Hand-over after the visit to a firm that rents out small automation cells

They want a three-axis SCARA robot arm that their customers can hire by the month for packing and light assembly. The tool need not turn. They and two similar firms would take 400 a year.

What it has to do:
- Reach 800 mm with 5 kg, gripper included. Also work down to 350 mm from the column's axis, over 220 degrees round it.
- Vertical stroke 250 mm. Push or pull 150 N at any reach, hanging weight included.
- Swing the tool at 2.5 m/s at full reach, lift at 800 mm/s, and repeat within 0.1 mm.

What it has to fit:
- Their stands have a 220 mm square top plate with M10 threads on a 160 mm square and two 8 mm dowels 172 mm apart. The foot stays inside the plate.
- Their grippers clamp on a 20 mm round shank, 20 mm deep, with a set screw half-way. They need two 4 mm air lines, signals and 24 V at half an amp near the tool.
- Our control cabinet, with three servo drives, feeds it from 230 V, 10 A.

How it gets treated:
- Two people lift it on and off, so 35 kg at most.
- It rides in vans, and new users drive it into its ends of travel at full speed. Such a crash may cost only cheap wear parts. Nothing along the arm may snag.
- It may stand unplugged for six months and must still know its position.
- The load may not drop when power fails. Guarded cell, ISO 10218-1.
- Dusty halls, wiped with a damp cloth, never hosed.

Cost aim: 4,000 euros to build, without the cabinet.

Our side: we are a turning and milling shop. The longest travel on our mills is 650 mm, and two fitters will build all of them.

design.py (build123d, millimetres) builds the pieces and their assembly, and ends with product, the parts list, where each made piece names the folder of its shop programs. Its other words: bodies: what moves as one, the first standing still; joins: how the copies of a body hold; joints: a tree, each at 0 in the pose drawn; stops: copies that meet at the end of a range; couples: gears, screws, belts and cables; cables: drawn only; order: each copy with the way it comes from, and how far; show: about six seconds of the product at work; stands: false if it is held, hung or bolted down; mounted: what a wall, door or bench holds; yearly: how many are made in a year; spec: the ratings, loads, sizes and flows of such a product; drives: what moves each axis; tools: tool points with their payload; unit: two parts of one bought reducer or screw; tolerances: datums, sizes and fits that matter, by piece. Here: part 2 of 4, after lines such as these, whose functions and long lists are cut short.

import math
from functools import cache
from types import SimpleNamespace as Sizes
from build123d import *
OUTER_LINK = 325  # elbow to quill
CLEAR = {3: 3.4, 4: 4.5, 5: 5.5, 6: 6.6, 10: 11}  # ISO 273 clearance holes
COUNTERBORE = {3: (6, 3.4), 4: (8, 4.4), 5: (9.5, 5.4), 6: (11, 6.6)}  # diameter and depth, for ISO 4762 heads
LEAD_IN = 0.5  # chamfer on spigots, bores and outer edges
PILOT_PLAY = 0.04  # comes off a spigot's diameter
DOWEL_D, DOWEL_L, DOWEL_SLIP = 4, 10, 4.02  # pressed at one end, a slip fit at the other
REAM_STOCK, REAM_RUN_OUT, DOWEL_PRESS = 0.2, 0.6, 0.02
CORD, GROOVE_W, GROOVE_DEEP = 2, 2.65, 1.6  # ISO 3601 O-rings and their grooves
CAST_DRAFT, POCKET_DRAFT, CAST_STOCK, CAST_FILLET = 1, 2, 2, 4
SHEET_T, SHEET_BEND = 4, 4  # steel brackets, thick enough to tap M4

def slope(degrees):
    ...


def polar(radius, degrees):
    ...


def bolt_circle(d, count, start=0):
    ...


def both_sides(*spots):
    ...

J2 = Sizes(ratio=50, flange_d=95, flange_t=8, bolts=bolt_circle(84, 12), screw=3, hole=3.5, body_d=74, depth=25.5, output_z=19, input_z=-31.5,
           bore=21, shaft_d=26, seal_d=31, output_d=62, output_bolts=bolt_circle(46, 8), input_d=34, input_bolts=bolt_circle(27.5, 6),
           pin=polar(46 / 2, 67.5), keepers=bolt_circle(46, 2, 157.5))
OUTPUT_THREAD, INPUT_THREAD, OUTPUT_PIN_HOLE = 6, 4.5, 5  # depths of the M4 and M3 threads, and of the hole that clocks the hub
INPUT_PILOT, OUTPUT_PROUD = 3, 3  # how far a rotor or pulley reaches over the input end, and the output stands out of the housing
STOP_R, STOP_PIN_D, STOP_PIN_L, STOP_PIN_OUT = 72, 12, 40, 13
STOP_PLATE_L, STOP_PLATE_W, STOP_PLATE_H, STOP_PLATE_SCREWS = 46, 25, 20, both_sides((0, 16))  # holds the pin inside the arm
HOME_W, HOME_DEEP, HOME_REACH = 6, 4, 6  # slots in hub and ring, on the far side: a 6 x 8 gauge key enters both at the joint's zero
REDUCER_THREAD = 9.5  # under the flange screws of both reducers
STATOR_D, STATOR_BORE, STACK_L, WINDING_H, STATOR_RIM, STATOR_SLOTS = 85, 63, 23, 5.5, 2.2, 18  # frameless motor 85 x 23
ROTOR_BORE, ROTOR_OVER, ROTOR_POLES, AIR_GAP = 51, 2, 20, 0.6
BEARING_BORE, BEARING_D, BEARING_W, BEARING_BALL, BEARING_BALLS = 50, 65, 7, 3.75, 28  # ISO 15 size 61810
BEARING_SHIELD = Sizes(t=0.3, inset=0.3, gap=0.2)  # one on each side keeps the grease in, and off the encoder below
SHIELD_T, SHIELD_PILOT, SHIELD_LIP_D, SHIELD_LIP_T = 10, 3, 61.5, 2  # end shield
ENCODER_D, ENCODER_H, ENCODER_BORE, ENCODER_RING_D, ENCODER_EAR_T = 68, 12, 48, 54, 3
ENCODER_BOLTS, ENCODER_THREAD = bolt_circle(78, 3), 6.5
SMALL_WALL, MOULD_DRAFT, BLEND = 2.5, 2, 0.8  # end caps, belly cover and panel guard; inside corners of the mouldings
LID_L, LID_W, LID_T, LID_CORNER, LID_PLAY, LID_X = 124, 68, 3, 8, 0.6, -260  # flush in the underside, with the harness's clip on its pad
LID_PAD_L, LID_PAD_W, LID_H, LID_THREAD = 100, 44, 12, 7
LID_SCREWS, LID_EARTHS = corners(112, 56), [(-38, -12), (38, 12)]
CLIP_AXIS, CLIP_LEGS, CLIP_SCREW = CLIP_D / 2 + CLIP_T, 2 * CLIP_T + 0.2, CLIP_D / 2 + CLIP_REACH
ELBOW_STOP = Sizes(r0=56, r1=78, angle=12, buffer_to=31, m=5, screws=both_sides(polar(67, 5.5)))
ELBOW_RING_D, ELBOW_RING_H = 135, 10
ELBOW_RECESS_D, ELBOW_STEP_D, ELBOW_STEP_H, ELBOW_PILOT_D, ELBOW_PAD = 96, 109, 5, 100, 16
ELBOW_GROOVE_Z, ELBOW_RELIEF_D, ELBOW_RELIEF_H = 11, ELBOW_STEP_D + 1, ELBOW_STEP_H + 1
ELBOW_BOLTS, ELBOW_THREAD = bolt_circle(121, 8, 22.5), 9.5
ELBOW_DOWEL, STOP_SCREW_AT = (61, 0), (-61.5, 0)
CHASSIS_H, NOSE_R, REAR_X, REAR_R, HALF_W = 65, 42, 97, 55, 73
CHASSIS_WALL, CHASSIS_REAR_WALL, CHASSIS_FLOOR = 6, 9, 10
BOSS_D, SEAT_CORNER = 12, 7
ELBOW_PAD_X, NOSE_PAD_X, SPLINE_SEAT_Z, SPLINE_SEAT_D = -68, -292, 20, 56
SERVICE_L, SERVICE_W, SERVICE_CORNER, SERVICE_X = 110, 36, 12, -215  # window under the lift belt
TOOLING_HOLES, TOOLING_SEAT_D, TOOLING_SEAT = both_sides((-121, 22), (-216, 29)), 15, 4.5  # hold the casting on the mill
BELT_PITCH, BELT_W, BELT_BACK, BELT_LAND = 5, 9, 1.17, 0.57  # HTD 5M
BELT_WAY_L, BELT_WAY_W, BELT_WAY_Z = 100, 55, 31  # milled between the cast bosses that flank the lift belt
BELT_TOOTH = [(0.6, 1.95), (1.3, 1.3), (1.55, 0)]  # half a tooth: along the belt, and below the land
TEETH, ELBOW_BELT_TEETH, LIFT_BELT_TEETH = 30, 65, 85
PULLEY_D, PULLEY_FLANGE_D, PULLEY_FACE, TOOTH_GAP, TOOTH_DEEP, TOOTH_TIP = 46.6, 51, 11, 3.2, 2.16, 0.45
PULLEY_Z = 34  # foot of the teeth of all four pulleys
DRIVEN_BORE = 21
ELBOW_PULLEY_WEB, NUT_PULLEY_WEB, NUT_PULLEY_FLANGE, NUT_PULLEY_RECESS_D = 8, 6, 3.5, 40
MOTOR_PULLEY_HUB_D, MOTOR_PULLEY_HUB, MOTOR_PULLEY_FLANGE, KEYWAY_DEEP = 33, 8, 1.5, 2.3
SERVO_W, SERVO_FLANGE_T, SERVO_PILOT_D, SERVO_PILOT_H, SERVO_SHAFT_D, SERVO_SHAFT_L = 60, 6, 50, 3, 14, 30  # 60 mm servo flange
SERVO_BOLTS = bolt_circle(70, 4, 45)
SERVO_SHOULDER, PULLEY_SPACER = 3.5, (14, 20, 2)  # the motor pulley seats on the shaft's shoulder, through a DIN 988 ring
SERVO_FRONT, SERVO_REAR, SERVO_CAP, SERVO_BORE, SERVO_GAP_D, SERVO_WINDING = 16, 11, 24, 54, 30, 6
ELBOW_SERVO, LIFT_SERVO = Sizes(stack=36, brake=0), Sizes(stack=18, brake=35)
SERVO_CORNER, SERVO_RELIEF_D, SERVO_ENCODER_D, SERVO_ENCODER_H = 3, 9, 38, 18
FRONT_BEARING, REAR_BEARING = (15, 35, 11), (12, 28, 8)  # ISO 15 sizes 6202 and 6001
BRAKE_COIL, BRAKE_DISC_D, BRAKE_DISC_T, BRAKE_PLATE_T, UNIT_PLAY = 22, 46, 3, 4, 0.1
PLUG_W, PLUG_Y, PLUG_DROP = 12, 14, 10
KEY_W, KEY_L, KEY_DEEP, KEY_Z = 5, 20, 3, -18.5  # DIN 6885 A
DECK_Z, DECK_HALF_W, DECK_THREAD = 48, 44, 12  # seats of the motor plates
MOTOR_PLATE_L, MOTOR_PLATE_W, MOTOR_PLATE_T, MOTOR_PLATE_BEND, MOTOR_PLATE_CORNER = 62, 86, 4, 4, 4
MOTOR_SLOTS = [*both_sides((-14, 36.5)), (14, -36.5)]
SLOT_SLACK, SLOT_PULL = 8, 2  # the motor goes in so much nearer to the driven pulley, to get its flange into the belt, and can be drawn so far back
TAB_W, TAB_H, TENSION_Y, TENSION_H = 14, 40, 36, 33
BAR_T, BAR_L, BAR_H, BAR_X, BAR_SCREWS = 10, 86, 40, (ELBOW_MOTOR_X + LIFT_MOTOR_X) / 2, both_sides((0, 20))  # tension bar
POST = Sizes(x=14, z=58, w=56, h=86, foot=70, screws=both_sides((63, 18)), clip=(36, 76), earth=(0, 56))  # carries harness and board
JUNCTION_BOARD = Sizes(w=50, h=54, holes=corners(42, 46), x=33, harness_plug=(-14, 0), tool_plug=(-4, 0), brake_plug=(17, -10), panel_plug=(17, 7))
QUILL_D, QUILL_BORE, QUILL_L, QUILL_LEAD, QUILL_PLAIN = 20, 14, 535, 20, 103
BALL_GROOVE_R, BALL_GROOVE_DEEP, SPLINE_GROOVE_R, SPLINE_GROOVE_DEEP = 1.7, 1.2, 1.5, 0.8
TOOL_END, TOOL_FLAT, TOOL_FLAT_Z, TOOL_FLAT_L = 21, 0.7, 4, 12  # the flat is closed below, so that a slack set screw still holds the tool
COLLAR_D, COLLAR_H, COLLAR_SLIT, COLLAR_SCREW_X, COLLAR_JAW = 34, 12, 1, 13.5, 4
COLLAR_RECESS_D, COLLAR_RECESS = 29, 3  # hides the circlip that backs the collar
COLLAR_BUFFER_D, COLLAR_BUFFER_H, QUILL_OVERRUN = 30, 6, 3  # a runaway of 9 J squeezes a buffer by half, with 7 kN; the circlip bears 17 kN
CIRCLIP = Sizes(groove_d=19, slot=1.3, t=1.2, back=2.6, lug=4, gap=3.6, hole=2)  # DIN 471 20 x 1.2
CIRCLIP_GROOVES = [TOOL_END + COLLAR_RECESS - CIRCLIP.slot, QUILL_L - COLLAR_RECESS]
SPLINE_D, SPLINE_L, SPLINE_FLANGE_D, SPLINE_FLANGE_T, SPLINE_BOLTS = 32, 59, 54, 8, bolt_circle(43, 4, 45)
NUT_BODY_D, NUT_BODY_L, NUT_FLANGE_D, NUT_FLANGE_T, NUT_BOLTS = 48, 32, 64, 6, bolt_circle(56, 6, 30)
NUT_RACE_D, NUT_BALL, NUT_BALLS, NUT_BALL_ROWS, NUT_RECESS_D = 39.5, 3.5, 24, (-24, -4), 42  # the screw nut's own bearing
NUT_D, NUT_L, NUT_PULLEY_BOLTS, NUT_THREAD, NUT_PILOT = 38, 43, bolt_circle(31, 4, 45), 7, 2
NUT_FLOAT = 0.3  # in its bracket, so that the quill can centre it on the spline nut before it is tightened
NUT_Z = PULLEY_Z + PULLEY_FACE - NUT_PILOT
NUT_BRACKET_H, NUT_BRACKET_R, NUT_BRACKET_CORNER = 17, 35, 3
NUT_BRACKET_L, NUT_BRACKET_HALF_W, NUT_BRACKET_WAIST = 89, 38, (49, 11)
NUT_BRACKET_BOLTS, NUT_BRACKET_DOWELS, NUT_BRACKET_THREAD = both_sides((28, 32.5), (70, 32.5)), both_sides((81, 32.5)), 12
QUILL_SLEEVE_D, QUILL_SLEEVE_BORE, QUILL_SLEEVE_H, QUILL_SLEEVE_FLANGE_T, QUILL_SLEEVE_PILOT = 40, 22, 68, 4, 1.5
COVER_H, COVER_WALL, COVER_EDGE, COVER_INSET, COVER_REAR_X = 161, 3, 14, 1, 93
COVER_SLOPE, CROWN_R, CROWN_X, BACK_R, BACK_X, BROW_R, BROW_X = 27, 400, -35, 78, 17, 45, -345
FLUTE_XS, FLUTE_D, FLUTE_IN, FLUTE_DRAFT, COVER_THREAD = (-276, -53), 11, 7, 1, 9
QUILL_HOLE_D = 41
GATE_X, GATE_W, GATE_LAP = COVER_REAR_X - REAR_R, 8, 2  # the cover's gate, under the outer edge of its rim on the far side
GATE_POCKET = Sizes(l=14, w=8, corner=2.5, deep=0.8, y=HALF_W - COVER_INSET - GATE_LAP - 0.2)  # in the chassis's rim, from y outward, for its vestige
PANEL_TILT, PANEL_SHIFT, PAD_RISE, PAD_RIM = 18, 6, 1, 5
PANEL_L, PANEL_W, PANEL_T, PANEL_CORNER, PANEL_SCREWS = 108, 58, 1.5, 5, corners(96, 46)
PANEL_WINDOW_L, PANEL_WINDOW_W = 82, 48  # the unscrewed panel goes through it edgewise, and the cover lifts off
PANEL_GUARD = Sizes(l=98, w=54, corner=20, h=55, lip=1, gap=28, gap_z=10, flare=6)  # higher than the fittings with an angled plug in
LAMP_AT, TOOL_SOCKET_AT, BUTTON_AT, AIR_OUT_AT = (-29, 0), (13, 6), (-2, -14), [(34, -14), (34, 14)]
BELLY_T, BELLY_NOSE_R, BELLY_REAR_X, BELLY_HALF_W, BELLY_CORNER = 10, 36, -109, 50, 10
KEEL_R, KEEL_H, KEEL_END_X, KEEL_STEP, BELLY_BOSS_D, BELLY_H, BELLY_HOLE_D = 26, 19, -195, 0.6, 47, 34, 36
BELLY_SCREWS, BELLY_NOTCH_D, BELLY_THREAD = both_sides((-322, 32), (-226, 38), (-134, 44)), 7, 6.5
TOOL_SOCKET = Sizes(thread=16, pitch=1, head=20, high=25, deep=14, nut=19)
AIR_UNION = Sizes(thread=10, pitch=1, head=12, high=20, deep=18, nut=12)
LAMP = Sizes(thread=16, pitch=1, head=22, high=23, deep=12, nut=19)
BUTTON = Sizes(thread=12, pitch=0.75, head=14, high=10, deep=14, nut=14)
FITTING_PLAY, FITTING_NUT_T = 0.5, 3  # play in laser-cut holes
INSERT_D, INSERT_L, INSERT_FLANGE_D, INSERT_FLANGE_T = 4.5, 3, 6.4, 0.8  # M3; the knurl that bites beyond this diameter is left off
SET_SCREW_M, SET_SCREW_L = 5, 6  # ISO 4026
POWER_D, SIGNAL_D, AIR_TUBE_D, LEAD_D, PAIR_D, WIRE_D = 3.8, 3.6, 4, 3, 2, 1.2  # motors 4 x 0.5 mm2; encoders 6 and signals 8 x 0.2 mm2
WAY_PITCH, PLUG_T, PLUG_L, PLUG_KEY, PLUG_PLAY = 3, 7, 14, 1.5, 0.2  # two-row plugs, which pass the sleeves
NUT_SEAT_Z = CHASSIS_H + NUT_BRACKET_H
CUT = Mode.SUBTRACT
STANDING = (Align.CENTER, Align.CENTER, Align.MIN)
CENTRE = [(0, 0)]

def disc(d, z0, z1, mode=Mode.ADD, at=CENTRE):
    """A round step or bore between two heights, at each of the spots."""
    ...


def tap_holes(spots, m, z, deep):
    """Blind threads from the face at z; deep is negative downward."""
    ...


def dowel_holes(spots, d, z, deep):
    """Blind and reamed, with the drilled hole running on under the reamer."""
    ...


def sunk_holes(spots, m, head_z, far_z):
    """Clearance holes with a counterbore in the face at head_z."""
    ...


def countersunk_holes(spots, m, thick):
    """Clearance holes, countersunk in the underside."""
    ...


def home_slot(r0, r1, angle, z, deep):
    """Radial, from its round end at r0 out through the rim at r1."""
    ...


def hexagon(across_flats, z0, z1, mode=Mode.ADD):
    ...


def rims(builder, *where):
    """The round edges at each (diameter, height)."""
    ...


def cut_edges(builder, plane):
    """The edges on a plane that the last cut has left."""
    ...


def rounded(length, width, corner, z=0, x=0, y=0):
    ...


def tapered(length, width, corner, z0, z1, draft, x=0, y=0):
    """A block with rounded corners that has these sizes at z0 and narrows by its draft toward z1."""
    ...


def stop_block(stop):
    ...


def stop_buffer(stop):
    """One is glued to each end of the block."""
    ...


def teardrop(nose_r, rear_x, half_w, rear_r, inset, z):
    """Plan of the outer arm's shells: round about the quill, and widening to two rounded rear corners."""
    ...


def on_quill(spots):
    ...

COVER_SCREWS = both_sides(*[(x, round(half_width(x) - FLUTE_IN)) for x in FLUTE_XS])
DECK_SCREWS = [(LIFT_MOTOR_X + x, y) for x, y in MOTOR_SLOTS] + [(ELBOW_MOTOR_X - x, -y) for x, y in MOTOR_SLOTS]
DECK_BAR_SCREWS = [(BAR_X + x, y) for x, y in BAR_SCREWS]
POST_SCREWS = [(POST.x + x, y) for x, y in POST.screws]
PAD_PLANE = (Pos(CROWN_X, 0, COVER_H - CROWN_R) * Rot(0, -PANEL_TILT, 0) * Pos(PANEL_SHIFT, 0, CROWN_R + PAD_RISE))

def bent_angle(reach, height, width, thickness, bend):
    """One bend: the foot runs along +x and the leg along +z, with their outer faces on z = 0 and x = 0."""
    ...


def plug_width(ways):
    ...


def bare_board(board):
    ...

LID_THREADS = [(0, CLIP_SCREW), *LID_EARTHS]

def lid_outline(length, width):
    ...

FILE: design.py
def make_harness_lid():
    with BuildPart() as lid:
        extrude(lid_outline(LID_L, LID_W), LID_T)
        extrude(lid_outline(LID_PAD_L, LID_PAD_W), LID_H)
        tap_holes(LID_THREADS, 4, LID_H, -LID_THREAD)
        countersunk_holes(LID_SCREWS, 3, LID_T)
    return lid.part


def make_stop_plate():
    with BuildPart() as plate:
        Box(STOP_PLATE_W, STOP_PLATE_L, STOP_PLATE_H, align=STANDING)
        disc(STOP_PIN_D - DOWEL_PRESS, 0, STOP_PLATE_H, CUT)
        disc(5, 0, STOP_PLATE_H, CUT, STOP_PLATE_SCREWS)
        with Locations(Plane.YZ):  # a set screw locks the pin
            disc(SET_SCREW_M, 0, STOP_PLATE_W / 2, CUT, [(0, STOP_PLATE_H / 2)])
    return plate.part


# ================================================================ elbow
def make_elbow_stop():
    return stop_block(ELBOW_STOP)


def make_elbow_buffer():
    return stop_buffer(ELBOW_STOP)


def make_elbow_ring():
    pilot = ELBOW_PILOT_D - PILOT_PLAY
    with BuildPart() as ring:
        disc(ELBOW_RING_D, -ELBOW_RING_H, 0)
        disc(ELBOW_STEP_D, 0, ELBOW_STEP_H)
        disc(pilot, 0, ELBOW_PAD)
        disc(J2.body_d, 0, ELBOW_PAD, CUT)
        disc(ELBOW_RECESS_D, -ELBOW_RING_H, 0, CUT)
        chamfer(rims(ring, (ELBOW_RING_D, -ELBOW_RING_H), (ELBOW_RING_D, 0), (ELBOW_STEP_D, ELBOW_STEP_H), (pilot, ELBOW_PAD),
                     (J2.body_d, 0), (J2.body_d, ELBOW_PAD), (ELBOW_RECESS_D, -ELBOW_RING_H)), LEAD_IN)
        with BuildSketch(Plane.XZ):  # O-ring grooves
            with Locations((pilot / 2, ELBOW_GROOVE_Z), (J2.body_d / 2, ELBOW_GROOVE_Z)):
                Rectangle(2 * GROOVE_DEEP, GROOVE_W)
        revolve(axis=Axis.Z, mode=CUT)
        sunk_holes(ELBOW_BOLTS, 5, -ELBOW_RING_H, 0)
        tap_holes(J2.bolts, J2.screw, 0, REDUCER_THREAD)
        disc(8, -ELBOW_RING_H, 0, CUT, [STOP_SCREW_AT])
        home_slot(ELBOW_RECESS_D / 2 - HOME_W, ELBOW_RING_D / 2, 90, -ELBOW_RING_H, HOME_DEEP)
        disc(DOWEL_SLIP, -ELBOW_RING_H, 0, CUT, [ELBOW_DOWEL])
    return ring.part


# ================================================================ outer arm
def wall_boss(x0, x1, y, top):
    """A cast boss round screws between x0 and x1, which runs out into the nearer side wall."""
    reach = HALF_W
    return tapered(x1 - x0 + BOSS_D, reach, BOSS_D / 2 - 0.5, top, 0, -POCKET_DRAFT, (x0 + x1) / 2, math.copysign(abs(y) - BOSS_D / 2 + reach / 2, y))


def chassis_plan(z):
    return teardrop(NOSE_R, REAR_X, HALF_W, REAR_R, (CHASSIS_H - z) * slope(CAST_DRAFT), z)


def chassis_outside():
    """The tub's skin as it is cast, with stock on its underside and rim. It is parted at the rim."""
    with BuildPart() as tub:
        loft([chassis_plan(z) for z in (-CAST_STOCK, CHASSIS_H + CAST_STOCK)], ruled=True)
        with BuildPart(mode=Mode.PRIVATE) as recess:  # for the heads of the fixture's screws
            Cone(TOOLING_SEAT_D / 2 + 1, TOOLING_SEAT_D / 2, TOOLING_SEAT + CAST_STOCK, align=STANDING)
            fillet(recess.edges().group_by(Axis.Z)[-1], CAST_FILLET / 2)
        with Locations(*[(x, y, -CAST_STOCK) for x, y in TOOLING_HOLES]):
            add(recess.part, mode=CUT)
    return tub.part


def chassis_pocket():
    """The cored room inside the tub, which leaves stock on the seats."""
    top, rear, deck, nose = CHASSIS_H + CAST_STOCK, REAR_X - CHASSIS_REAR_WALL + CHASSIS_WALL, DECK_Z + CAST_STOCK, SPLINE_SEAT_Z + CAST_STOCK
    (front, bracket_y), (back, _), (dowel, _) = on_quill(NUT_BRACKET_BOLTS[::2] + NUT_BRACKET_DOWELS[:1])
    bosses = [tapered(BAR_T, 3 * HALF_W, 1, deck, 0, -POCKET_DRAFT, BAR_X),  # cross rib
              *[wall_boss(x, x, y, deck) for x, y in DECK_SCREWS],
              *[wall_boss(x0, x1, side * (bracket_y + 0.5), top) for x0, x1 in ((front, front), (back, dowel)) for side in (1, -1)],
              *[wall_boss(x, x, y, top) for x, y in COVER_SCREWS],
              *[tapered(HALF_W, BOSS_D, BOSS_D / 2 - 0.5, POST.z + CAST_STOCK, 0, -POCKET_DRAFT, x + (HALF_W - BOSS_D) / 2, y) for x, y in POST_SCREWS]]
    with BuildPart() as pocket:
        loft([teardrop(NOSE_R, rear, HALF_W, REAR_R, CHASSIS_WALL + (CHASSIS_H - z) * slope(POCKET_DRAFT), z) for z in (0, top)], ruled=True)
        with BuildSketch(Plane.XZ) as floor:  # thicker at both ends
            Polygon((-OUTER_LINK - NOSE_R, 0), (REAR_X, 0), (REAR_X, ELBOW_PAD), (ELBOW_PAD_X, ELBOW_PAD), (ELBOW_PAD_X - ELBOW_PAD + CHASSIS_FLOOR, CHASSIS_FLOOR),
                    (NOSE_PAD_X + nose - CHASSIS_FLOOR, CHASSIS_FLOOR), (NOSE_PAD_X, nose), (-OUTER_LINK - NOSE_R, nose), align=None)
            fillet(floor.vertices().filter_by_position(Axis.X, -OUTER_LINK, 0), 1.5 * CAST_FILLET)
        extrude(amount=HALF_W, both=True, mode=CUT)
        fillet(pocket.edges(Select.NEW), CAST_FILLET)
        for boss in bosses:
            add(boss, mode=CUT)
            fillet([e for e in pocket.edges(Select.NEW) if e.bounding_box().min.Z < CHASSIS_H], CAST_FILLET / 2)
    return pocket.part


DECK_FROM, DECK_TO = min(x for x, _ in DECK_SCREWS) - BOSS_D, max(x for x, _ in DECK_SCREWS) + BOSS_D
POST_SEAT_X = POST.x + POST.foot + 1
GATE_POCKET_AT = (GATE_X, GATE_POCKET.y + GATE_POCKET.w / 2)


def make_chassis():
    quill = on_quill(CENTRE)
    with BuildPart() as chassis:
        add(chassis_outside())
        add(chassis_pocket(), mode=CUT)
        split(bisect_by=Plane.XY, keep=Keep.TOP)
        split(bisect_by=Plane.XY.offset(CHASSIS_H), keep=Keep.BOTTOM)
        levels = chassis.faces().filter_by(Plane.XY).sort_by(Axis.Z)
        chamfer(levels[0].outer_wire().edges() + levels[-1].outer_wire().edges(), LEAD_IN)
        # elbow
        disc(ELBOW_PILOT_D, 0, ELBOW_PAD + 1, CUT)
        disc(ELBOW_RELIEF_D, 0, ELBOW_RELIEF_H, CUT)
        tap_holes(ELBOW_BOLTS, 5, 0, ELBOW_THREAD)
        dowel_holes([ELBOW_DOWEL], DOWEL_D - DOWEL_PRESS, 0, DOWEL_L / 2)
        # spline nut and nut bracket
        disc(SPLINE_SEAT_D, SPLINE_SEAT_Z, CHASSIS_H, CUT, quill)
        disc(SPLINE_D, 0, SPLINE_SEAT_Z, CUT, quill)
        chamfer(rims(chassis, (SPLINE_D, SPLINE_SEAT_Z), (ELBOW_PILOT_D, ELBOW_RELIEF_H)), LEAD_IN)
        disc(5, 0, SPLINE_SEAT_Z, CUT, on_quill(SPLINE_BOLTS))
        extrude(rounded(BELT_WAY_L, BELT_WAY_W, SERVICE_CORNER, BELT_WAY_Z, BELT_WAY_L / 2 - OUTER_LINK), CHASSIS_H, mode=CUT)
        tap_holes(on_quill(NUT_BRACKET_BOLTS), 5, CHASSIS_H, -NUT_BRACKET_THREAD)
        dowel_holes(on_quill(NUT_BRACKET_DOWELS), DOWEL_D - DOWEL_PRESS, CHASSIS_H, -DOWEL_L / 2)
        # motor plates, tension bar and cable post
        extrude(rounded(DECK_TO - DECK_FROM, 2 * DECK_HALF_W, SEAT_CORNER, DECK_Z, (DECK_FROM + DECK_TO) / 2), CHASSIS_H, mode=CUT)
        tap_holes(DECK_SCREWS + DECK_BAR_SCREWS, 4, DECK_Z, -DECK_THREAD)
        extrude(rounded(2 * BOSS_D, POST.w + 2, SEAT_CORNER, POST.z, POST_SEAT_X - BOSS_D), CHASSIS_H, mode=CUT)
        tap_holes(POST_SCREWS, 4, POST.z, -DECK_THREAD)
        # covers
        tap_holes(COVER_SCREWS, 5, CHASSIS_H, -COVER_THREAD)
        extrude(rounded(GATE_POCKET.l, GATE_POCKET.w, GATE_POCKET.corner, CHASSIS_H, *GATE_POCKET_AT), -GATE_POCKET.deep, mode=CUT)
        tap_holes(BELLY_SCREWS, 3, 0, BELLY_THREAD)
        extrude(rounded(SERVICE_L, SERVICE_W, SERVICE_CORNER, x=SERVICE_X), CHASSIS_FLOOR + 1, mode=CUT)
        chamfer(cut_edges(chassis, Plane.XY), LEAD_IN)
        disc(CLEAR[5], 0, CHASSIS_FLOOR + 1, CUT, TOOLING_HOLES)
    return chassis.part


def toothed_rim():
    """The teeth of an HTD 5M pulley, with a gap on +x."""
    with BuildSketch() as rim:
        Circle(PULLEY_D / 2)
        with PolarLocations(PULLEY_D / 2, TEETH):
            SlotOverall(2 * TOOTH_DEEP, TOOTH_GAP, mode=CUT)
        fillet([v for v in rim.vertices() if math.hypot(v.X, v.Y) > PULLEY_D / 2 - 0.01], TOOTH_TIP)
    return rim.sketch


ELBOW_PULLEY_SEAT = -J2.input_z - PULLEY_Z


def make_elbow_pulley():
    foot = ELBOW_PULLEY_SEAT - INPUT_PILOT
    with BuildPart() as pulley:
        extrude(toothed_rim(), PULLEY_FACE)
        disc(PULLEY_FLANGE_D, foot, 0)
        disc(DRIVEN_BORE, foot, PULLEY_FACE, CUT)
        disc(J2.input_d, foot, ELBOW_PULLEY_SEAT, CUT)
        disc(J2.input_d, ELBOW_PULLEY_SEAT + ELBOW_PULLEY_WEB, PULLEY_FACE, CUT)
        chamfer(rims(pulley, (J2.input_d, foot), (PULLEY_FLANGE_D, foot)), LEAD_IN)
        disc(CLEAR[3], foot, PULLEY_FACE, CUT, J2.input_bolts)
    return pulley.part


def make_nut_pulley():
    seat = PULLEY_FACE - NUT_PILOT
    with BuildPart() as pulley:
        extrude(toothed_rim(), PULLEY_FACE)
        disc(PULLEY_FLANGE_D, -NUT_PULLEY_FLANGE, 0)
        disc(DRIVEN_BORE, -NUT_PULLEY_FLANGE, PULLEY_FACE, CUT)
        disc(NUT_D, seat, PULLEY_FACE, CUT)
        disc(NUT_PULLEY_RECESS_D, -NUT_PULLEY_FLANGE, seat - NUT_PULLEY_WEB, CUT)
        chamfer(rims(pulley, (NUT_D, PULLEY_FACE), (PULLEY_FLANGE_D, -NUT_PULLEY_FLANGE)), LEAD_IN)
        disc(CLEAR[4], 0, PULLEY_FACE, CUT, NUT_PULLEY_BOLTS)
    return pulley.part


TAB_X = MOTOR_PLATE_L / 2 + MOTOR_PLATE_BEND + MOTOR_PLATE_T


def make_motor_plate():
    with BuildPart() as plate:
        with BuildSketch() as deck:
            Rectangle(MOTOR_PLATE_L, MOTOR_PLATE_W)
            fillet([v for v in deck.vertices() if v.X < 0 or v.Y < 0], MOTOR_PLATE_CORNER)
            Circle((SERVO_PILOT_D + FITTING_PLAY) / 2, mode=CUT)
            with Locations(*[(x + (SLOT_SLACK - SLOT_PULL) / 2, y) for x, y in MOTOR_SLOTS]):
                SlotCenterToCenter(SLOT_SLACK + SLOT_PULL, CLEAR[4], mode=CUT)
        extrude(amount=MOTOR_PLATE_T)
        with BuildSketch(Plane.XZ.offset(-MOTOR_PLATE_W / 2)):  # the tab that the tension screw pulls on
            with Locations((MOTOR_PLATE_L / 2, MOTOR_PLATE_T + MOTOR_PLATE_BEND)):
                Circle(MOTOR_PLATE_BEND + MOTOR_PLATE_T)
                Circle(MOTOR_PLATE_BEND, mode=CUT)
                Rectangle(TAB_H, TAB_H, align=(Align.MIN, Align.MAX), mode=Mode.INTERSECT)
            with Locations((TAB_X, MOTOR_PLATE_T + MOTOR_PLATE_BEND)):
                Rectangle(MOTOR_PLATE_T, TAB_H - MOTOR_PLATE_T - MOTOR_PLATE_BEND, align=(Align.MAX, Align.MIN))
        extrude(amount=TAB_W)
        disc(4, 0, MOTOR_PLATE_T, CUT, SERVO_BOLTS)
        with Locations(Plane.YZ):
            disc(CLEAR[4], TAB_X - MOTOR_PLATE_T, TAB_X, CUT, [(TENSION_Y, TENSION_H)])
    return plate.part


def make_tension_bar():
    with BuildPart() as bar:
        Box(BAR_T, BAR_L, BAR_H, align=STANDING)
        disc(CLEAR[4], 0, BAR_H, CUT, BAR_SCREWS)
        with Locations(Plane.YZ):
            disc(4, -BAR_T / 2, BAR_T / 2, CUT, [(TENSION_Y, TENSION_H), (-TENSION_Y, TENSION_H)])
    return bar.part


def nut_bracket_plan():
    """Round about the quill, with a waist that clears the cover's flutes."""
    waist_x, waist_r = NUT_BRACKET_WAIST
    with BuildSketch() as plan:
        with BuildLine():
            nose = CenterArc((0, 0), NUT_BRACKET_R, 100, 160)
            flank = [tuple(nose @ 0)[:2], (NUT_BRACKET_BOLTS[0][0] / 2, NUT_BRACKET_HALF_W), (NUT_BRACKET_L, NUT_BRACKET_HALF_W)]
            Polyline(*flank, *[(x, -y) for x, y in flank[::-1]])
        make_face()
        with Locations(*both_sides((waist_x, NUT_BRACKET_HALF_W + 1))):
            Circle(waist_r, mode=CUT)
        fillet([v for v in plan.vertices() if v.X > NUT_BRACKET_R], NUT_BRACKET_CORNER)
    return plan.sketch


def make_nut_bracket():
    with BuildPart() as bracket:
        extrude(nut_bracket_plan(), NUT_BRACKET_H, dir=(0, 0, 1))
        disc(NUT_BODY_D + NUT_FLOAT, 0, NUT_BRACKET_H, CUT)
        chamfer(rims(bracket, (NUT_BODY_D + NUT_FLOAT, NUT_BRACKET_H)), LEAD_IN)
        disc(4, 0, NUT_BRACKET_H, CUT, NUT_BOLTS)
        disc(CLEAR[5], 0, NUT_BRACKET_H, CUT, NUT_BRACKET_BOLTS)
        disc(DOWEL_SLIP, 0, NUT_BRACKET_H, CUT, NUT_BRACKET_DOWELS)
    return bracket.part


def make_quill_sleeve():
    pilot = NUT_RECESS_D - PILOT_PLAY
    with BuildPart() as sleeve:
        disc(QUILL_SLEEVE_D, 0, QUILL_SLEEVE_H)
        disc(NUT_FLANGE_D, 0, QUILL_SLEEVE_FLANGE_T)
        disc(pilot, -QUILL_SLEEVE_PILOT, 0)
        disc(QUILL_SLEEVE_BORE, -QUILL_SLEEVE_PILOT, QUILL_SLEEVE_H, CUT)
        chamfer(rims(sleeve, (QUILL_SLEEVE_D, QUILL_SLEEVE_H)), 2 * LEAD_IN)
        chamfer(rims(sleeve, (pilot, -QUILL_SLEEVE_PILOT), (NUT_FLANGE_D, QUILL_SLEEVE_FLANGE_T), (QUILL_SLEEVE_BORE, -QUILL_SLEEVE_PILOT)), LEAD_IN)
        disc(CLEAR[4], 0, QUILL_SLEEVE_FLANGE_T, CUT, NUT_BOLTS)
    return sleeve.part


COLLAR_TOP = (COLLAR_H - COLLAR_RECESS) / 2
COLLAR_FOOT = COLLAR_TOP - COLLAR_H


def make_collar():
    """Its screw lies on z = 0, midway between the buffer's face above and the circlip's seat below."""
    with BuildPart() as collar:
        disc(COLLAR_D, COLLAR_FOOT, COLLAR_TOP)
        disc(QUILL_D, -COLLAR_TOP, COLLAR_TOP, CUT)
        disc(COLLAR_RECESS_D, COLLAR_FOOT, -COLLAR_TOP, CUT)
        chamfer(rims(collar, (COLLAR_D, COLLAR_TOP), (QUILL_D, COLLAR_TOP), (COLLAR_D, COLLAR_FOOT), (COLLAR_RECESS_D, COLLAR_FOOT)), LEAD_IN)
        Box(COLLAR_D, COLLAR_SLIT, 2 * COLLAR_H, align=(Align.MIN, Align.CENTER, Align.CENTER), mode=CUT)
        with Locations(Plane.XZ):
            disc(COUNTERBORE[3][0], COLLAR_JAW, COLLAR_D, CUT, [(COLLAR_SCREW_X, 0)])
            disc(CLEAR[3], 0, COLLAR_JAW, CUT, [(COLLAR_SCREW_X, 0)])
            disc(3, -COLLAR_D, 0, CUT, [(COLLAR_SCREW_X, 0)])
    return collar.part


def make_collar_buffer():
    with BuildPart() as buffer:
        disc(COLLAR_BUFFER_D, 0, COLLAR_BUFFER_H)
        disc(QUILL_D + FITTING_PLAY, 0, COLLAR_BUFFER_H, CUT)
    return buffer.part


POST_STANDOFFS = [(JUNCTION_BOARD.x + x, y) for x, y in JUNCTION_BOARD.holes]
POST_THREADS = [(POST.clip[0] - CLIP_SCREW, POST.clip[1]), POST.earth]


def make_cable_post():
    with BuildPart() as post:
        add(bent_angle(POST.foot, POST.h, POST.w, SHEET_T, SHEET_BEND))
        disc(CLEAR[4], 0, SHEET_T, CUT, POST.screws)
        disc(3, 0, SHEET_T, CUT, POST_STANDOFFS)
        with Locations(Plane.YZ):
            disc(4, 0, SHEET_T, CUT, POST_THREADS)
    return post.part


def make_junction_board():
    return bare_board(JUNCTION_BOARD)


# ================================================================ covers of the outer arm
def cover_body(wall):
    """The cover's skin, or with a wall the room inside it. Its rim lies on z = 0."""
    crown = Vector(CROWN_X, COVER_H - CROWN_R)
    up = Vector(polar(1, 90 + COVER_SLOPE))
    ridge = crown + up * CROWN_R
    brow = Vector(BROW_X, ridge.Y + (BROW_X - ridge.X) * slope(COVER_SLOPE)) - up * BROW_R
    with BuildPart() as body:
        loft([teardrop(NOSE_R, COVER_REAR_X, HALF_W, REAR_R, COVER_INSET + wall + z * slope(MOULD_DRAFT), z) for z in (0, COVER_H + 1)], ruled=True)
        with BuildSketch(Plane.XZ):  # side view: brow, slope, crown and back
            with BuildLine():
                back = CenterArc((BACK_X, COVER_H - BACK_R), BACK_R - wall, 0, 90)
                top = CenterArc(crown, CROWN_R - wall, 90, COVER_SLOPE)
                front = CenterArc(brow, BROW_R - wall, 90 + COVER_SLOPE, 90 - COVER_SLOPE)
                Line(back @ 1, top @ 0)
                Line(top @ 1, front @ 0)
                Polyline(front @ 1, ((front @ 1).X, -1), ((back @ 0).X, -1), back @ 0)
            make_face()
        extrude(amount=2 * HALF_W, both=True, mode=Mode.INTERSECT)
        fillet([e for e in body.edges() if e.bounding_box().min.Z > 1 and not (e.geom_type == GeomType.LINE and abs((e % 0).Y) > 0.99)], COVER_EDGE - wall)
        for x, y in COVER_SCREWS:  # flutes that lead a driver down to the screws
            foot, wide = (0 if wall else COVER_WALL), FLUTE_D + 2 * wall
            flute = tapered(wide, HALF_W, wide / 2 - 0.2, foot, COVER_H + 1, -FLUTE_DRAFT, x, y + math.copysign((HALF_W - wide) / 2, y))
            add(flute if wall else flute.fillet(BLEND, flute.edges().group_by(Axis.Z)[0]), mode=CUT)
            if wall:
                fillet([e for e in body.edges(Select.NEW) if e.bounding_box().max.Z > 1], BLEND)
        with BuildPart(mode=Mode.PRIVATE) as pad:  # flat seat of the user panel
            centre = PAD_PLANE.position
            add(tapered(PANEL_L * math.cos(math.radians(PANEL_TILT)) + 2 * (PAD_RIM - wall), PANEL_W + 2 * (PAD_RIM - wall), PANEL_CORNER + PAD_RIM - wall - 1,
                        centre.Z - 30, centre.Z + 30, MOULD_DRAFT, centre.X))
            split(bisect_by=Plane(PAD_PLANE).offset(-wall), keep=Keep.BOTTOM)
            fillet(pad.faces().sort_by(Axis.Z)[-1].edges(), BLEND / 2)
        add(pad.part)
        fillet(body.edges(Select.NEW), BLEND / 2)
    return body.part


def cover_openings():
    centre = PAD_PLANE.position
    with BuildPart() as openings:
        add(tapered(PANEL_WINDOW_L * math.cos(math.radians(PANEL_TILT)) + 3, PANEL_WINDOW_W + 2, PANEL_CORNER, centre.Z - 25, centre.Z + 25, MOULD_DRAFT, centre.X + 1))
        with Locations((-OUTER_LINK, 0, COVER_H / 4)):
            Cone(QUILL_HOLE_D / 2 + COVER_H / 4 * slope(FLUTE_DRAFT), QUILL_HOLE_D / 2, COVER_H / 4, align=STANDING)
        disc(CLEAR[5], 0, COVER_WALL, at=COVER_SCREWS)
    return openings.part


def make_cover():
    with BuildPart() as cover:
        add(cover_body(0))
        add(cover_body(COVER_WALL), mode=CUT)
        add(cover_openings(), mode=CUT)
        with Locations(PAD_PLANE):
            disc(INSERT_D, -COVER_WALL, 0, CUT, PANEL_SCREWS)
    return cover.part


PANEL_HOLES = [(LAMP, [LAMP_AT]), (TOOL_SOCKET, [TOOL_SOCKET_AT]), (BUTTON, [BUTTON_AT]), (AIR_UNION, AIR_OUT_AT)]


def make_user_panel():
    with BuildPart() as panel:
        extrude(rounded(PANEL_L, PANEL_W, PANEL_CORNER), PANEL_T)
        disc(CLEAR[3], 0, PANEL_T, CUT, PANEL_SCREWS)
        for fitting, spots in PANEL_HOLES:
            disc(fitting.thread + FITTING_PLAY, 0, PANEL_T, CUT, spots)
    return panel.part


def make_panel_guard():
    """A ring on the user panel, inside its screws. The gap toward the quill lets the leads out and shows the lamp."""
    size, over = PANEL_GUARD, PANEL_GUARD.h + 0.5
    half = size.gap / 2
    wide = half + (over - size.gap_z) * slope(MOULD_DRAFT)
    far = wide + 2 * size.flare
    with BuildPart() as guard:
        add(tapered(PANEL_L, PANEL_W, PANEL_CORNER, 0, SMALL_WALL, MOULD_DRAFT))
        add(tapered(size.l, size.w, size.corner, 1, size.h, MOULD_DRAFT))
        fillet(guard.edges(Select.NEW), BLEND)
        add(tapered(size.l - 2 * SMALL_WALL, size.w - 2 * SMALL_WALL, size.corner - SMALL_WALL, 0, size.h, MOULD_DRAFT), mode=CUT)
        fillet(guard.faces().sort_by(Axis.Z)[-1].edges(), size.lip)
        with BuildSketch(Plane.YZ) as gap:  # it flares at the rim, so that no corner stands up
            Polygon((half, size.gap_z), (wide, over), (far, over), (far, 2 * over), (-far, 2 * over), (-far, over), (-wide, over), (-half, size.gap_z), align=None)
            fillet([v for v in gap.vertices() if abs(v.X) < wide + 0.01], size.flare)
        extrude(amount=-size.l, mode=CUT)
        disc(CLEAR[3], 0, SMALL_WALL, CUT, PANEL_SCREWS)
    return guard.part


def belly_body(wall):
    """The belly cover's skin, or with a wall the room inside it. It hangs from z = 0."""
    keel_l = KEEL_END_X + OUTER_LINK + KEEL_R
    with BuildPart() as body:
        loft([teardrop(BELLY_NOSE_R, BELLY_REAR_X, BELLY_HALF_W, BELLY_CORNER, wall - z * slope(MOULD_DRAFT), z) for z in (0, wall - BELLY_T)], ruled=True)
        fillet(body.edges().group_by(Axis.Z)[0], SMALL_WALL + 0.5 - wall)
        with BuildPart(mode=Mode.PRIVATE) as keel:
            add(tapered(keel_l - 2 * wall, 2 * (KEEL_R - wall), KEEL_R - wall - 0.5, -1, -BELLY_H, MOULD_DRAFT, KEEL_END_X - keel_l / 2))
            split(bisect_by=Plane((KEEL_END_X, 0, wall - BELLY_T - KEEL_STEP), z_dir=(BELLY_T + KEEL_STEP - KEEL_H, 0, keel_l)), keep=Keep.TOP)
            if wall:
                fillet(keel.faces().sort_by(Axis.Z)[0].edges(), BLEND / 2)
        add(keel.part)
        if not wall:
            fillet(body.edges(Select.NEW), BLEND)
        with Locations((-OUTER_LINK, 0, wall - BELLY_H)):
            Cone(BELLY_BOSS_D / 2 - wall - 0.5, BELLY_BOSS_D / 2 - wall + 0.3, BELLY_H - BELLY_T, align=STANDING)
        if not wall:
            fillet(body.edges(Select.NEW), BLEND)
        fillet(body.edges().group_by(Axis.Z)[0], SMALL_WALL + 0.5 - wall)
        for x, y in BELLY_SCREWS:  # notches for the screw heads
            wide = BELLY_NOTCH_D + 2 * wall
            add(tapered(wide, BELLY_HALF_W, wide / 2 - 0.2, wall - SMALL_WALL, -BELLY_T, -MOULD_DRAFT, x, y + math.copysign((BELLY_HALF_W - wide) / 2, y)), mode=CUT)
            if wall:
                fillet([e for e in body.edges(Select.NEW) if e.bounding_box().min.Z < -1], BLEND / 2)
    return body.part


def belly_openings():
    with BuildPart() as openings:
        disc(BELLY_HOLE_D, -BELLY_H, SMALL_WALL - BELLY_H, at=on_quill(CENTRE))
        disc(CLEAR[3], -SMALL_WALL, 0, at=BELLY_SCREWS)
    return openings.part


def make_belly_cover():
    with BuildPart() as belly:
        add(belly_body(0))
        add(belly_body(SMALL_WALL), mode=CUT)
        add(belly_openings(), mode=CUT)
    return belly.part

# ================================================================ bought: reducers, shoulder motor and encoder
def make_reducer_housing(unit):
    with BuildPart() as housing:
        disc(unit.body_d, -unit.depth, unit.output_z - OUTPUT_PROUD)
        chamfer(housing.edges().filter_by(GeomType.CIRCLE), LEAD_IN)
        disc(unit.flange_d, 0, unit.flange_t)
        disc(unit.hole, 0, unit.flange_t, CUT, unit.bolts)
        disc(unit.output_d + 0.9, 2, unit.output_z, CUT)  # the output turns in here, on its crossed rollers
        disc(unit.shaft_d + 0.9, -unit.depth, 2, CUT)
    return housing.part


def make_reducer_output(unit):
    with BuildPart() as output:
        disc(unit.output_d, 2.3, unit.output_z)
        chamfer(output.edges().filter_by(GeomType.CIRCLE), LEAD_IN)
        disc(4, unit.output_z - OUTPUT_THREAD, unit.output_z, CUT, unit.output_bolts)
        disc(DOWEL_SLIP, unit.output_z - OUTPUT_PIN_HOLE, unit.output_z, CUT, [unit.pin])
        disc(unit.seal_d, unit.output_z - 1, unit.output_z, CUT)
        disc(unit.shaft_d + 0.9, 0, unit.output_z, CUT)
    return output.part


def make_reducer_input(unit):
    with BuildPart() as shaft:
        disc(unit.shaft_d, unit.input_z, unit.output_z + 1)
        disc(unit.input_d, unit.input_z, -unit.depth - 0.4)
        disc(3, unit.input_z, unit.input_z + INPUT_THREAD, CUT, unit.input_bolts)
        disc(unit.bore, unit.input_z, unit.output_z + 1, CUT)
    return shaft.part


def make_stator():
    with BuildPart() as stack:
        disc(STATOR_D, -STACK_L, 0)
        disc(STATOR_BORE, -STACK_L, 0, CUT)
        with PolarLocations(STATOR_BORE / 2, STATOR_SLOTS):
            Box(2.4, 1.2, 2 * STACK_L, mode=CUT)
    return stack.part


def make_windings():
    with BuildPart() as windings:
        for z in (0, -STACK_L - WINDING_H):
            disc(STATOR_D - 2 * STATOR_RIM, z, z + WINDING_H)
            disc(STATOR_BORE + 2.6, z, z + WINDING_H, CUT)
        ends = windings.edges().filter_by(GeomType.CIRCLE).group_by(Axis.Z)
        chamfer(ends[0] + ends[-1], 1.5)
    return windings.part


def make_magnet_ring():
    outer = STATOR_BORE - 2 * AIR_GAP
    with BuildPart() as rotor:
        disc(outer, -STACK_L - ROTOR_OVER, ROTOR_OVER)
        disc(ROTOR_BORE, -STACK_L - ROTOR_OVER, ROTOR_OVER, CUT)
        with PolarLocations(outer / 2, ROTOR_POLES):
            Box(6, 0.5, 3 * STACK_L, mode=CUT)
    return rotor.part


def make_bearing_ring(outer):
    middle, shoulder = (BEARING_BORE + BEARING_D) / 4, 0.3 * BEARING_BALL
    r0, r1 = (middle + shoulder, BEARING_D / 2) if outer else (BEARING_BORE / 2, middle - shoulder)
    with BuildPart() as ring:
        with BuildSketch(Plane.XZ) as section:
            Polygon((r0, 0), (r1, 0), (r1, BEARING_W), (r0, BEARING_W), align=None)
            chamfer(section.vertices(), 0.3)
            with Locations((middle, BEARING_W / 2)):
                Circle(0.52 * BEARING_BALL, mode=CUT)
            if outer:
                with Locations((r0, BEARING_W / 2)), GridLocations(0, BEARING_W - 2 * BEARING_SHIELD.inset - BEARING_SHIELD.t, 1, 2):
                    Rectangle(2 * shoulder - BEARING_SHIELD.gap, BEARING_SHIELD.t, align=(Align.MAX, Align.CENTER))
        revolve(axis=Axis.Z)
    return ring.part


def make_bearing_balls():
    middle = (BEARING_BORE + BEARING_D) / 4
    with BuildPart() as balls:
        with BuildSketch(Plane.XZ):  # the cage
            with Locations((middle, BEARING_W / 2 + 0.2 * BEARING_BALL)):
                Rectangle(0.35 * BEARING_BALL, 0.8 * BEARING_BALL)
        revolve(axis=Axis.Z)
        with Locations(*[(x, y, BEARING_W / 2) for x, y in bolt_circle(2 * middle, BEARING_BALLS)]):
            Sphere(BEARING_BALL / 2)
    return balls.part


def make_encoder_case():
    with BuildPart() as case:
        disc(ENCODER_D, -ENCODER_H, 0)
        with BuildSketch(Plane.XY.offset(-ENCODER_EAR_T)):
            with PolarLocations(ENCODER_D / 2, len(ENCODER_BOLTS)):
                SlotOverall(18, 8)
        extrude(amount=ENCODER_EAR_T)
        disc(CLEAR[3], -ENCODER_EAR_T, 0, CUT, ENCODER_BOLTS)
        disc(ENCODER_RING_D + 2 * AIR_GAP, -ENCODER_H, 0, CUT)
    return case.part


def make_encoder_ring():
    with BuildPart() as ring:
        disc(ENCODER_RING_D, -ENCODER_H, SHIELD_LIP_T)  # it backs the tail bearing's inner ring
        disc(ENCODER_BORE, -ENCODER_H, SHIELD_LIP_T, CUT)
    return ring.part


# ================================================================ bought: servo motors, with the flange's face on z = 0 and the shaft downward
def servo_levels(servo):
    """Where the stator, the brake, the rear housing and the cap end."""
    stator = SERVO_FRONT + servo.stack + 2 * SERVO_WINDING
    return stator, stator + servo.brake, stator + servo.brake + SERVO_REAR, stator + servo.brake + SERVO_REAR + SERVO_CAP


def servo_body(z0, z1):
    """A length of the square body, with its corners relieved for the flange screws."""
    with BuildSketch(Plane.XY.offset(z0), mode=Mode.PRIVATE) as outline:
        Rectangle(SERVO_W, SERVO_W)
        with PolarLocations(math.hypot(*SERVO_BOLTS[0]) + SERVO_RELIEF_D / 2, 4, 45):
            RectangleRounded(2 * SERVO_RELIEF_D, 2 * SERVO_RELIEF_D, SERVO_RELIEF_D / 2, rotation=45, mode=CUT)
    extrude(outline.sketch, z1 - z0)


def make_servo_flange():
    with BuildPart() as flange:
        extrude(rounded(SERVO_W, SERVO_W, SERVO_CORNER), SERVO_FLANGE_T)
        servo_body(SERVO_FLANGE_T, SERVO_FRONT)
        disc(SERVO_PILOT_D, -SERVO_PILOT_H, 0)
        disc(CLEAR[4], 0, SERVO_FLANGE_T, CUT, SERVO_BOLTS)
        disc(FRONT_BEARING[0] + 1, -SERVO_PILOT_H, 0, CUT)
        disc(FRONT_BEARING[1], 0, SERVO_FRONT, CUT)
    return flange.part


def make_servo_stator(servo):
    end = servo_levels(servo)[0]
    with BuildPart() as stator:
        servo_body(SERVO_FRONT, end)
        disc(SERVO_GAP_D, SERVO_FRONT, end, CUT)
        for z in (SERVO_FRONT, end - SERVO_WINDING):
            disc(SERVO_BORE, z, z + SERVO_WINDING, CUT)
    return stator.part


def make_servo_windings(servo):
    with BuildPart() as windings:
        for z in (SERVO_FRONT + 1, SERVO_FRONT + SERVO_WINDING + servo.stack):
            disc(SERVO_BORE - 2, z, z + SERVO_WINDING - 1)
            disc(SERVO_GAP_D + 3, z, z + SERVO_WINDING - 1, CUT)
    return windings.part


def make_servo_rear(servo):
    start, seat, end, _ = servo_levels(servo)
    with BuildPart() as rear:
        servo_body(start, end)
        disc(REAR_BEARING[0] + 1, start, end, CUT)
        disc(REAR_BEARING[1], start, seat + REAR_BEARING[2], CUT)
        if servo.brake:
            disc(SERVO_BORE, start, seat, CUT)
    return rear.part


def make_servo_bearings(servo):
    with BuildPart() as bearings:
        for (bore, d, width), z in ((FRONT_BEARING, 0), (REAR_BEARING, servo_levels(servo)[1])):
            disc(d, z, z + width)
            disc(bore + UNIT_PLAY, z, z + width, CUT)
    return bearings.part


def key_outline():
    """On the shaft's +x side, at the floor of its keyway."""
    with BuildSketch(Plane.YZ.offset(SERVO_SHAFT_D / 2 - KEY_DEEP)) as outline:
        with Locations((0, KEY_Z)):
            SlotOverall(KEY_L, KEY_W, rotation=90)
    return outline.sketch


def make_servo_rotor(servo):
    _, seat, end, _ = servo_levels(servo)
    with BuildPart() as rotor:
        disc(SERVO_SHAFT_D, -SERVO_SHAFT_L, 0)
        chamfer(rims(rotor, (SERVO_SHAFT_D, -SERVO_SHAFT_L)), LEAD_IN)
        disc(FRONT_BEARING[0], -SERVO_SHOULDER, seat - UNIT_PLAY)
        disc(FRONT_BEARING[0] + 3, FRONT_BEARING[2] + UNIT_PLAY, SERVO_FRONT + SERVO_WINDING)
        disc(SERVO_GAP_D - 2 * AIR_GAP, SERVO_FRONT + SERVO_WINDING, SERVO_FRONT + SERVO_WINDING + servo.stack)  # magnets
        disc(REAR_BEARING[0], 0, end + SERVO_ENCODER_H / 2)
        extrude(key_outline(), KEY_W, mode=CUT)
    return rotor.part


def make_servo_encoder(servo):
    z = servo_levels(servo)[2]
    with BuildPart() as encoder:
        disc(SERVO_ENCODER_D, z, z + SERVO_ENCODER_H)
        disc(REAR_BEARING[0] + 1, z, z + SERVO_ENCODER_H / 2 + 1, CUT)
    return encoder.part


def make_servo_cap(servo):
    """With the keyed, angled plugs of motor, encoder and brake on its +x side."""
    *_, start, end = servo_levels(servo)
    with BuildPart() as cap:
        servo_body(start, end)
        disc(SERVO_BORE, start, end - 2, CUT)
        with Locations(*[(SERVO_W / 2, y, end - PLUG_DROP) for y in (-PLUG_Y, PLUG_Y, 0)[:3 if servo.brake else 2]]):
            Box(PLUG_W, PLUG_W, PLUG_W, align=(Align.MIN, Align.CENTER, Align.CENTER))
    return cap.part


BRAKE_DISC_Z = servo_levels(LIFT_SERVO)[1] - BRAKE_COIL - BRAKE_PLATE_T - BRAKE_DISC_T


def make_brake_magnet():
    """Coil, sprung armature and fixed plate, with the friction disc's room between the last two."""
    seat = servo_levels(LIFT_SERVO)[1]
    with BuildPart() as magnet:
        disc(SERVO_BORE, BRAKE_DISC_Z - BRAKE_PLATE_T, seat)
        disc(FRONT_BEARING[0] + 4, BRAKE_DISC_Z - BRAKE_PLATE_T, seat, CUT)
        disc(BRAKE_DISC_D + 2, BRAKE_DISC_Z - UNIT_PLAY, BRAKE_DISC_Z + BRAKE_DISC_T + UNIT_PLAY, CUT)
    return magnet.part


def make_brake_disc():
    with BuildPart() as lining:
        disc(BRAKE_DISC_D, BRAKE_DISC_Z, BRAKE_DISC_Z + BRAKE_DISC_T)
        disc(FRONT_BEARING[0], BRAKE_DISC_Z, BRAKE_DISC_Z + BRAKE_DISC_T, CUT)
    return lining.part


def make_key():
    with BuildPart() as key:
        extrude(key_outline(), KEY_W)
    return key.part


# ================================================================ bought: belt drives and ball screw spline
SET_SCREW_Z = -MOTOR_PULLEY_FLANGE - MOTOR_PULLEY_HUB / 2
SET_SCREW_TIPS = [(0, SERVO_SHAFT_D / 2 - KEY_DEEP + KEY_W), (90, SERVO_SHAFT_D / 2)]  # one bears on the key and one on the shaft


def make_motor_pulley():
    foot = -MOTOR_PULLEY_FLANGE - MOTOR_PULLEY_HUB
    with BuildPart() as pulley:
        extrude(toothed_rim(), PULLEY_FACE)
        for z in (-MOTOR_PULLEY_FLANGE, PULLEY_FACE):
            disc(PULLEY_FLANGE_D, z, z + MOTOR_PULLEY_FLANGE)
        disc(MOTOR_PULLEY_HUB_D, foot, 0)
        disc(SERVO_SHAFT_D, foot, 2 * PULLEY_FACE, CUT)
        Box(SERVO_SHAFT_D / 2 + KEYWAY_DEEP, KEY_W, 4 * PULLEY_FACE, align=(Align.MIN, Align.CENTER, Align.CENTER), mode=CUT)
        for angle, _ in SET_SCREW_TIPS:
            with Locations(Plane((0, 0, SET_SCREW_Z), z_dir=(*polar(1, angle), 0))):
                disc(SET_SCREW_M, 0, MOTOR_PULLEY_HUB_D, CUT)
    return pulley.part


def make_belt(teeth):
    """Round two equal pulleys, the first on the origin and the second on +x."""
    r, span = TEETH * BELT_PITCH / (2 * math.pi), (teeth - TEETH) * BELT_PITCH / 2

    def on_loop(s, out):
        side, s = (1, s) if s < span + math.pi * r else (-1, s - span - math.pi * r)
        x, y = polar(r + out, 90 - math.degrees(max(s - span, 0) / r))
        return span / 2 + side * (min(s, span) - span / 2 + x), side * y

    tooth = [(-u, deep) for u, deep in BELT_TOOTH[::-1]] + BELT_TOOTH
    inside = [on_loop(((k + 0.5) * BELT_PITCH + u) % (teeth * BELT_PITCH), -BELT_LAND - deep) for k in range(teeth) for u, deep in tooth]
    with BuildPart() as belt:
        with BuildSketch():
            with Locations((span / 2, 0)):
                SlotCenterToCenter(span, 2 * (r + BELT_BACK))
            Polygon(*inside[::-1], align=None, mode=CUT)
        extrude(amount=BELT_W / 2, both=True)
    return belt.part


def spline_grooves(play):
    return both_sides((0, QUILL_D / 2 + SPLINE_GROOVE_R - SPLINE_GROOVE_DEEP + play))


def make_quill():
    path_r = QUILL_D / 2 + BALL_GROOVE_R - BALL_GROOVE_DEEP
    with BuildPart() as turn:  # one turn of the ball groove
        with BuildLine() as path:
            Helix(QUILL_LEAD, QUILL_LEAD, path_r)
        with BuildSketch(Plane.XZ):
            with Locations((path_r, 0)):
                Circle(BALL_GROOVE_R)
        sweep(path=path.line, is_frenet=True)
    with BuildPart() as quill:
        disc(QUILL_D, 0, QUILL_L)
        disc(QUILL_BORE, 0, QUILL_L, CUT)
        chamfer(rims(quill, (QUILL_D, 0)), LEAD_IN)
        for z in range(QUILL_PLAIN, QUILL_L, QUILL_LEAD):
            add(Pos(0, 0, z) * Rot(0, 0, 45) * turn.part, mode=CUT)
        disc(2 * SPLINE_GROOVE_R, 0, QUILL_L, CUT, spline_grooves(0))
        with Locations((QUILL_D / 2 - TOOL_FLAT, 0, TOOL_FLAT_Z)):
            Box(QUILL_D, QUILL_D, TOOL_FLAT_L, align=(Align.MIN, Align.CENTER, Align.MIN), mode=CUT)
        with BuildSketch(Plane.XZ):
            with Locations(*[(CIRCLIP.groove_d / 2, z) for z in CIRCLIP_GROOVES]):
                Rectangle(QUILL_D / 2, CIRCLIP.slot, align=Align.MIN)
        revolve(axis=Axis.Z, mode=CUT)
    return quill.part


def make_circlip():
    inner, across = CIRCLIP.groove_d / 2, (CIRCLIP.gap + CIRCLIP.lug) / 2
    with BuildPart() as ring:
        with BuildSketch() as flat:
            with Locations((0, 0.2 * CIRCLIP.back)):
                Circle(inner + 0.8 * CIRCLIP.back)  # it thins toward its lugs
            Rectangle(CIRCLIP.gap + 2 * CIRCLIP.lug, QUILL_D, align=(Align.CENTER, Align.MAX))
            Circle(inner + CIRCLIP.lug, mode=Mode.INTERSECT)
            Circle(inner, mode=CUT)
            Rectangle(CIRCLIP.gap, QUILL_D, align=(Align.CENTER, Align.MAX), mode=CUT)
            fillet(flat.vertices(), 0.15 * CIRCLIP.back)
            with Locations(*[(x, -math.sqrt((inner + CIRCLIP.lug / 2) ** 2 - across**2)) for x in (across, -across)]):
                Circle(CIRCLIP.hole / 2, mode=CUT)
        extrude(amount=CIRCLIP.t)
    return ring.part


def make_spline_nut():
    foot = SPLINE_FLANGE_T - SPLINE_L
    with BuildPart() as nut:
        disc(SPLINE_D, foot, 0)
        chamfer(rims(nut, (SPLINE_D, foot)), LEAD_IN)
        disc(SPLINE_FLANGE_D, 0, SPLINE_FLANGE_T)
        disc(QUILL_D + UNIT_PLAY, foot, SPLINE_FLANGE_T, CUT)
        disc(2 * SPLINE_GROOVE_R, foot, SPLINE_FLANGE_T, at=spline_grooves(UNIT_PLAY / 2))
        sunk_holes(SPLINE_BOLTS, 5, SPLINE_FLANGE_T, 0)
    return nut.part


NUT_FOOT_Z = NUT_Z - NUT_SEAT_Z


def nut_races():
    with Locations(*[(0, 0, z) for z in NUT_BALL_ROWS]):
        Torus(NUT_RACE_D / 2, 0.51 * NUT_BALL, mode=CUT)


def make_screw_nut():
    """Drawn, like its ring, from the face that the ring's flange sits on."""
    with BuildPart() as nut:
        disc(NUT_D, NUT_FOOT_Z, NUT_FOOT_Z + NUT_L)
        nut_races()
        disc(QUILL_D + 2 * UNIT_PLAY, NUT_FOOT_Z, NUT_FOOT_Z + NUT_L, CUT)
        disc(4, NUT_FOOT_Z, NUT_FOOT_Z + NUT_THREAD, CUT, NUT_PULLEY_BOLTS)
    return nut.part


def make_screw_nut_ring():
    with BuildPart() as ring:
        disc(NUT_BODY_D, -NUT_BODY_L, 0)
        chamfer(rims(ring, (NUT_BODY_D, -NUT_BODY_L)), LEAD_IN)
        disc(NUT_FLANGE_D, 0, NUT_FLANGE_T)
        disc(2 * NUT_RACE_D - NUT_D, -NUT_BODY_L, NUT_FLANGE_T, CUT)
        nut_races()
        disc(NUT_RECESS_D, NUT_FLANGE_T - 2, NUT_FLANGE_T, CUT)
        disc(CLEAR[4], 0, NUT_FLANGE_T, CUT, NUT_BOLTS)
    return ring.part


def make_screw_nut_balls():
    with BuildPart() as balls:
        disc(NUT_RACE_D + 0.8, *NUT_BALL_ROWS)  # the cage
        disc(NUT_RACE_D - 0.8, *NUT_BALL_ROWS, CUT)
        with Locations(*[(x, y, z) for x, y in bolt_circle(NUT_RACE_D, NUT_BALLS) for z in NUT_BALL_ROWS]):
            Sphere(NUT_BALL / 2)
    return balls.part


# ================================================================ bought: panel fittings, with the panel's face on z = 0
def make_socket(socket):
    flange = FITTING_NUT_T
    with BuildPart() as shell:
        disc(socket.thread, -socket.deep, socket.high)
        hexagon(socket.head, 0, flange)
        disc(socket.head - 2, socket.high / 2, socket.high)  # takes the plug's ring
        chamfer(rims(shell, (socket.head - 2, socket.high)), LEAD_IN)
        disc(socket.thread - 3, socket.high / 2, socket.high, CUT)
        disc(1.2, socket.high / 2, socket.high - 2, at=bolt_circle(socket.thread / 2, 8))
        disc(2, socket.high / 2, socket.high - 1, at=[(socket.thread / 2 - 1.5, 0)])  # its key
    return shell.part


def make_air_union():
    union = AIR_UNION
    with BuildPart() as body:
        disc(union.thread, -union.deep, union.high - 3)
        hexagon(union.head, 0, union.high / 3)
        disc(union.thread - 3, 0, union.high)
        disc(union.head - 1, union.high - 1.5, union.high)  # release ring
        disc(AIR_TUBE_D, -union.deep, union.high, CUT)
    return body.part


def make_lamp():
    lens = LAMP.head - 3
    with BuildPart() as lamp:
        disc(LAMP.thread, -LAMP.deep, 0)
        disc(LAMP.head, 0, LAMP.high / 4)
        disc(lens, 0, LAMP.high)
        fillet(rims(lamp, (lens, LAMP.high)), lens / 3)
    return lamp.part


def make_button():
    plunger = BUTTON.thread - 3
    with BuildPart() as button:
        disc(BUTTON.thread, -BUTTON.deep, 0)
        disc(BUTTON.head, 0, BUTTON.high - 4)
        disc(plunger, 0, BUTTON.high)
        chamfer(rims(button, (BUTTON.head, BUTTON.high - 4), (plunger, BUTTON.high)), 1)
    return button.part


@cache
def make_nut(thread, across_flats, high):
    with BuildPart() as nut:
        hexagon(across_flats, 0, high)
        disc(thread, 0, high, CUT)
    return nut.part


def fitting_nut(fitting):
    return make_nut(fitting.thread, fitting.nut, FITTING_NUT_T)


# ================================================================ bought: inner plugs and sockets, which meet on z = 0 with the plug below
def plug_nose(ways, play):
    """Keyed by one cut corner; its contacts are left off."""
    with BuildSketch() as nose:
        Rectangle(plug_width(ways) + play, PLUG_T + play)
        chamfer(nose.vertices().sort_by_distance((PLUG_T, -PLUG_T, 0))[0], PLUG_KEY)
    return nose.sketch
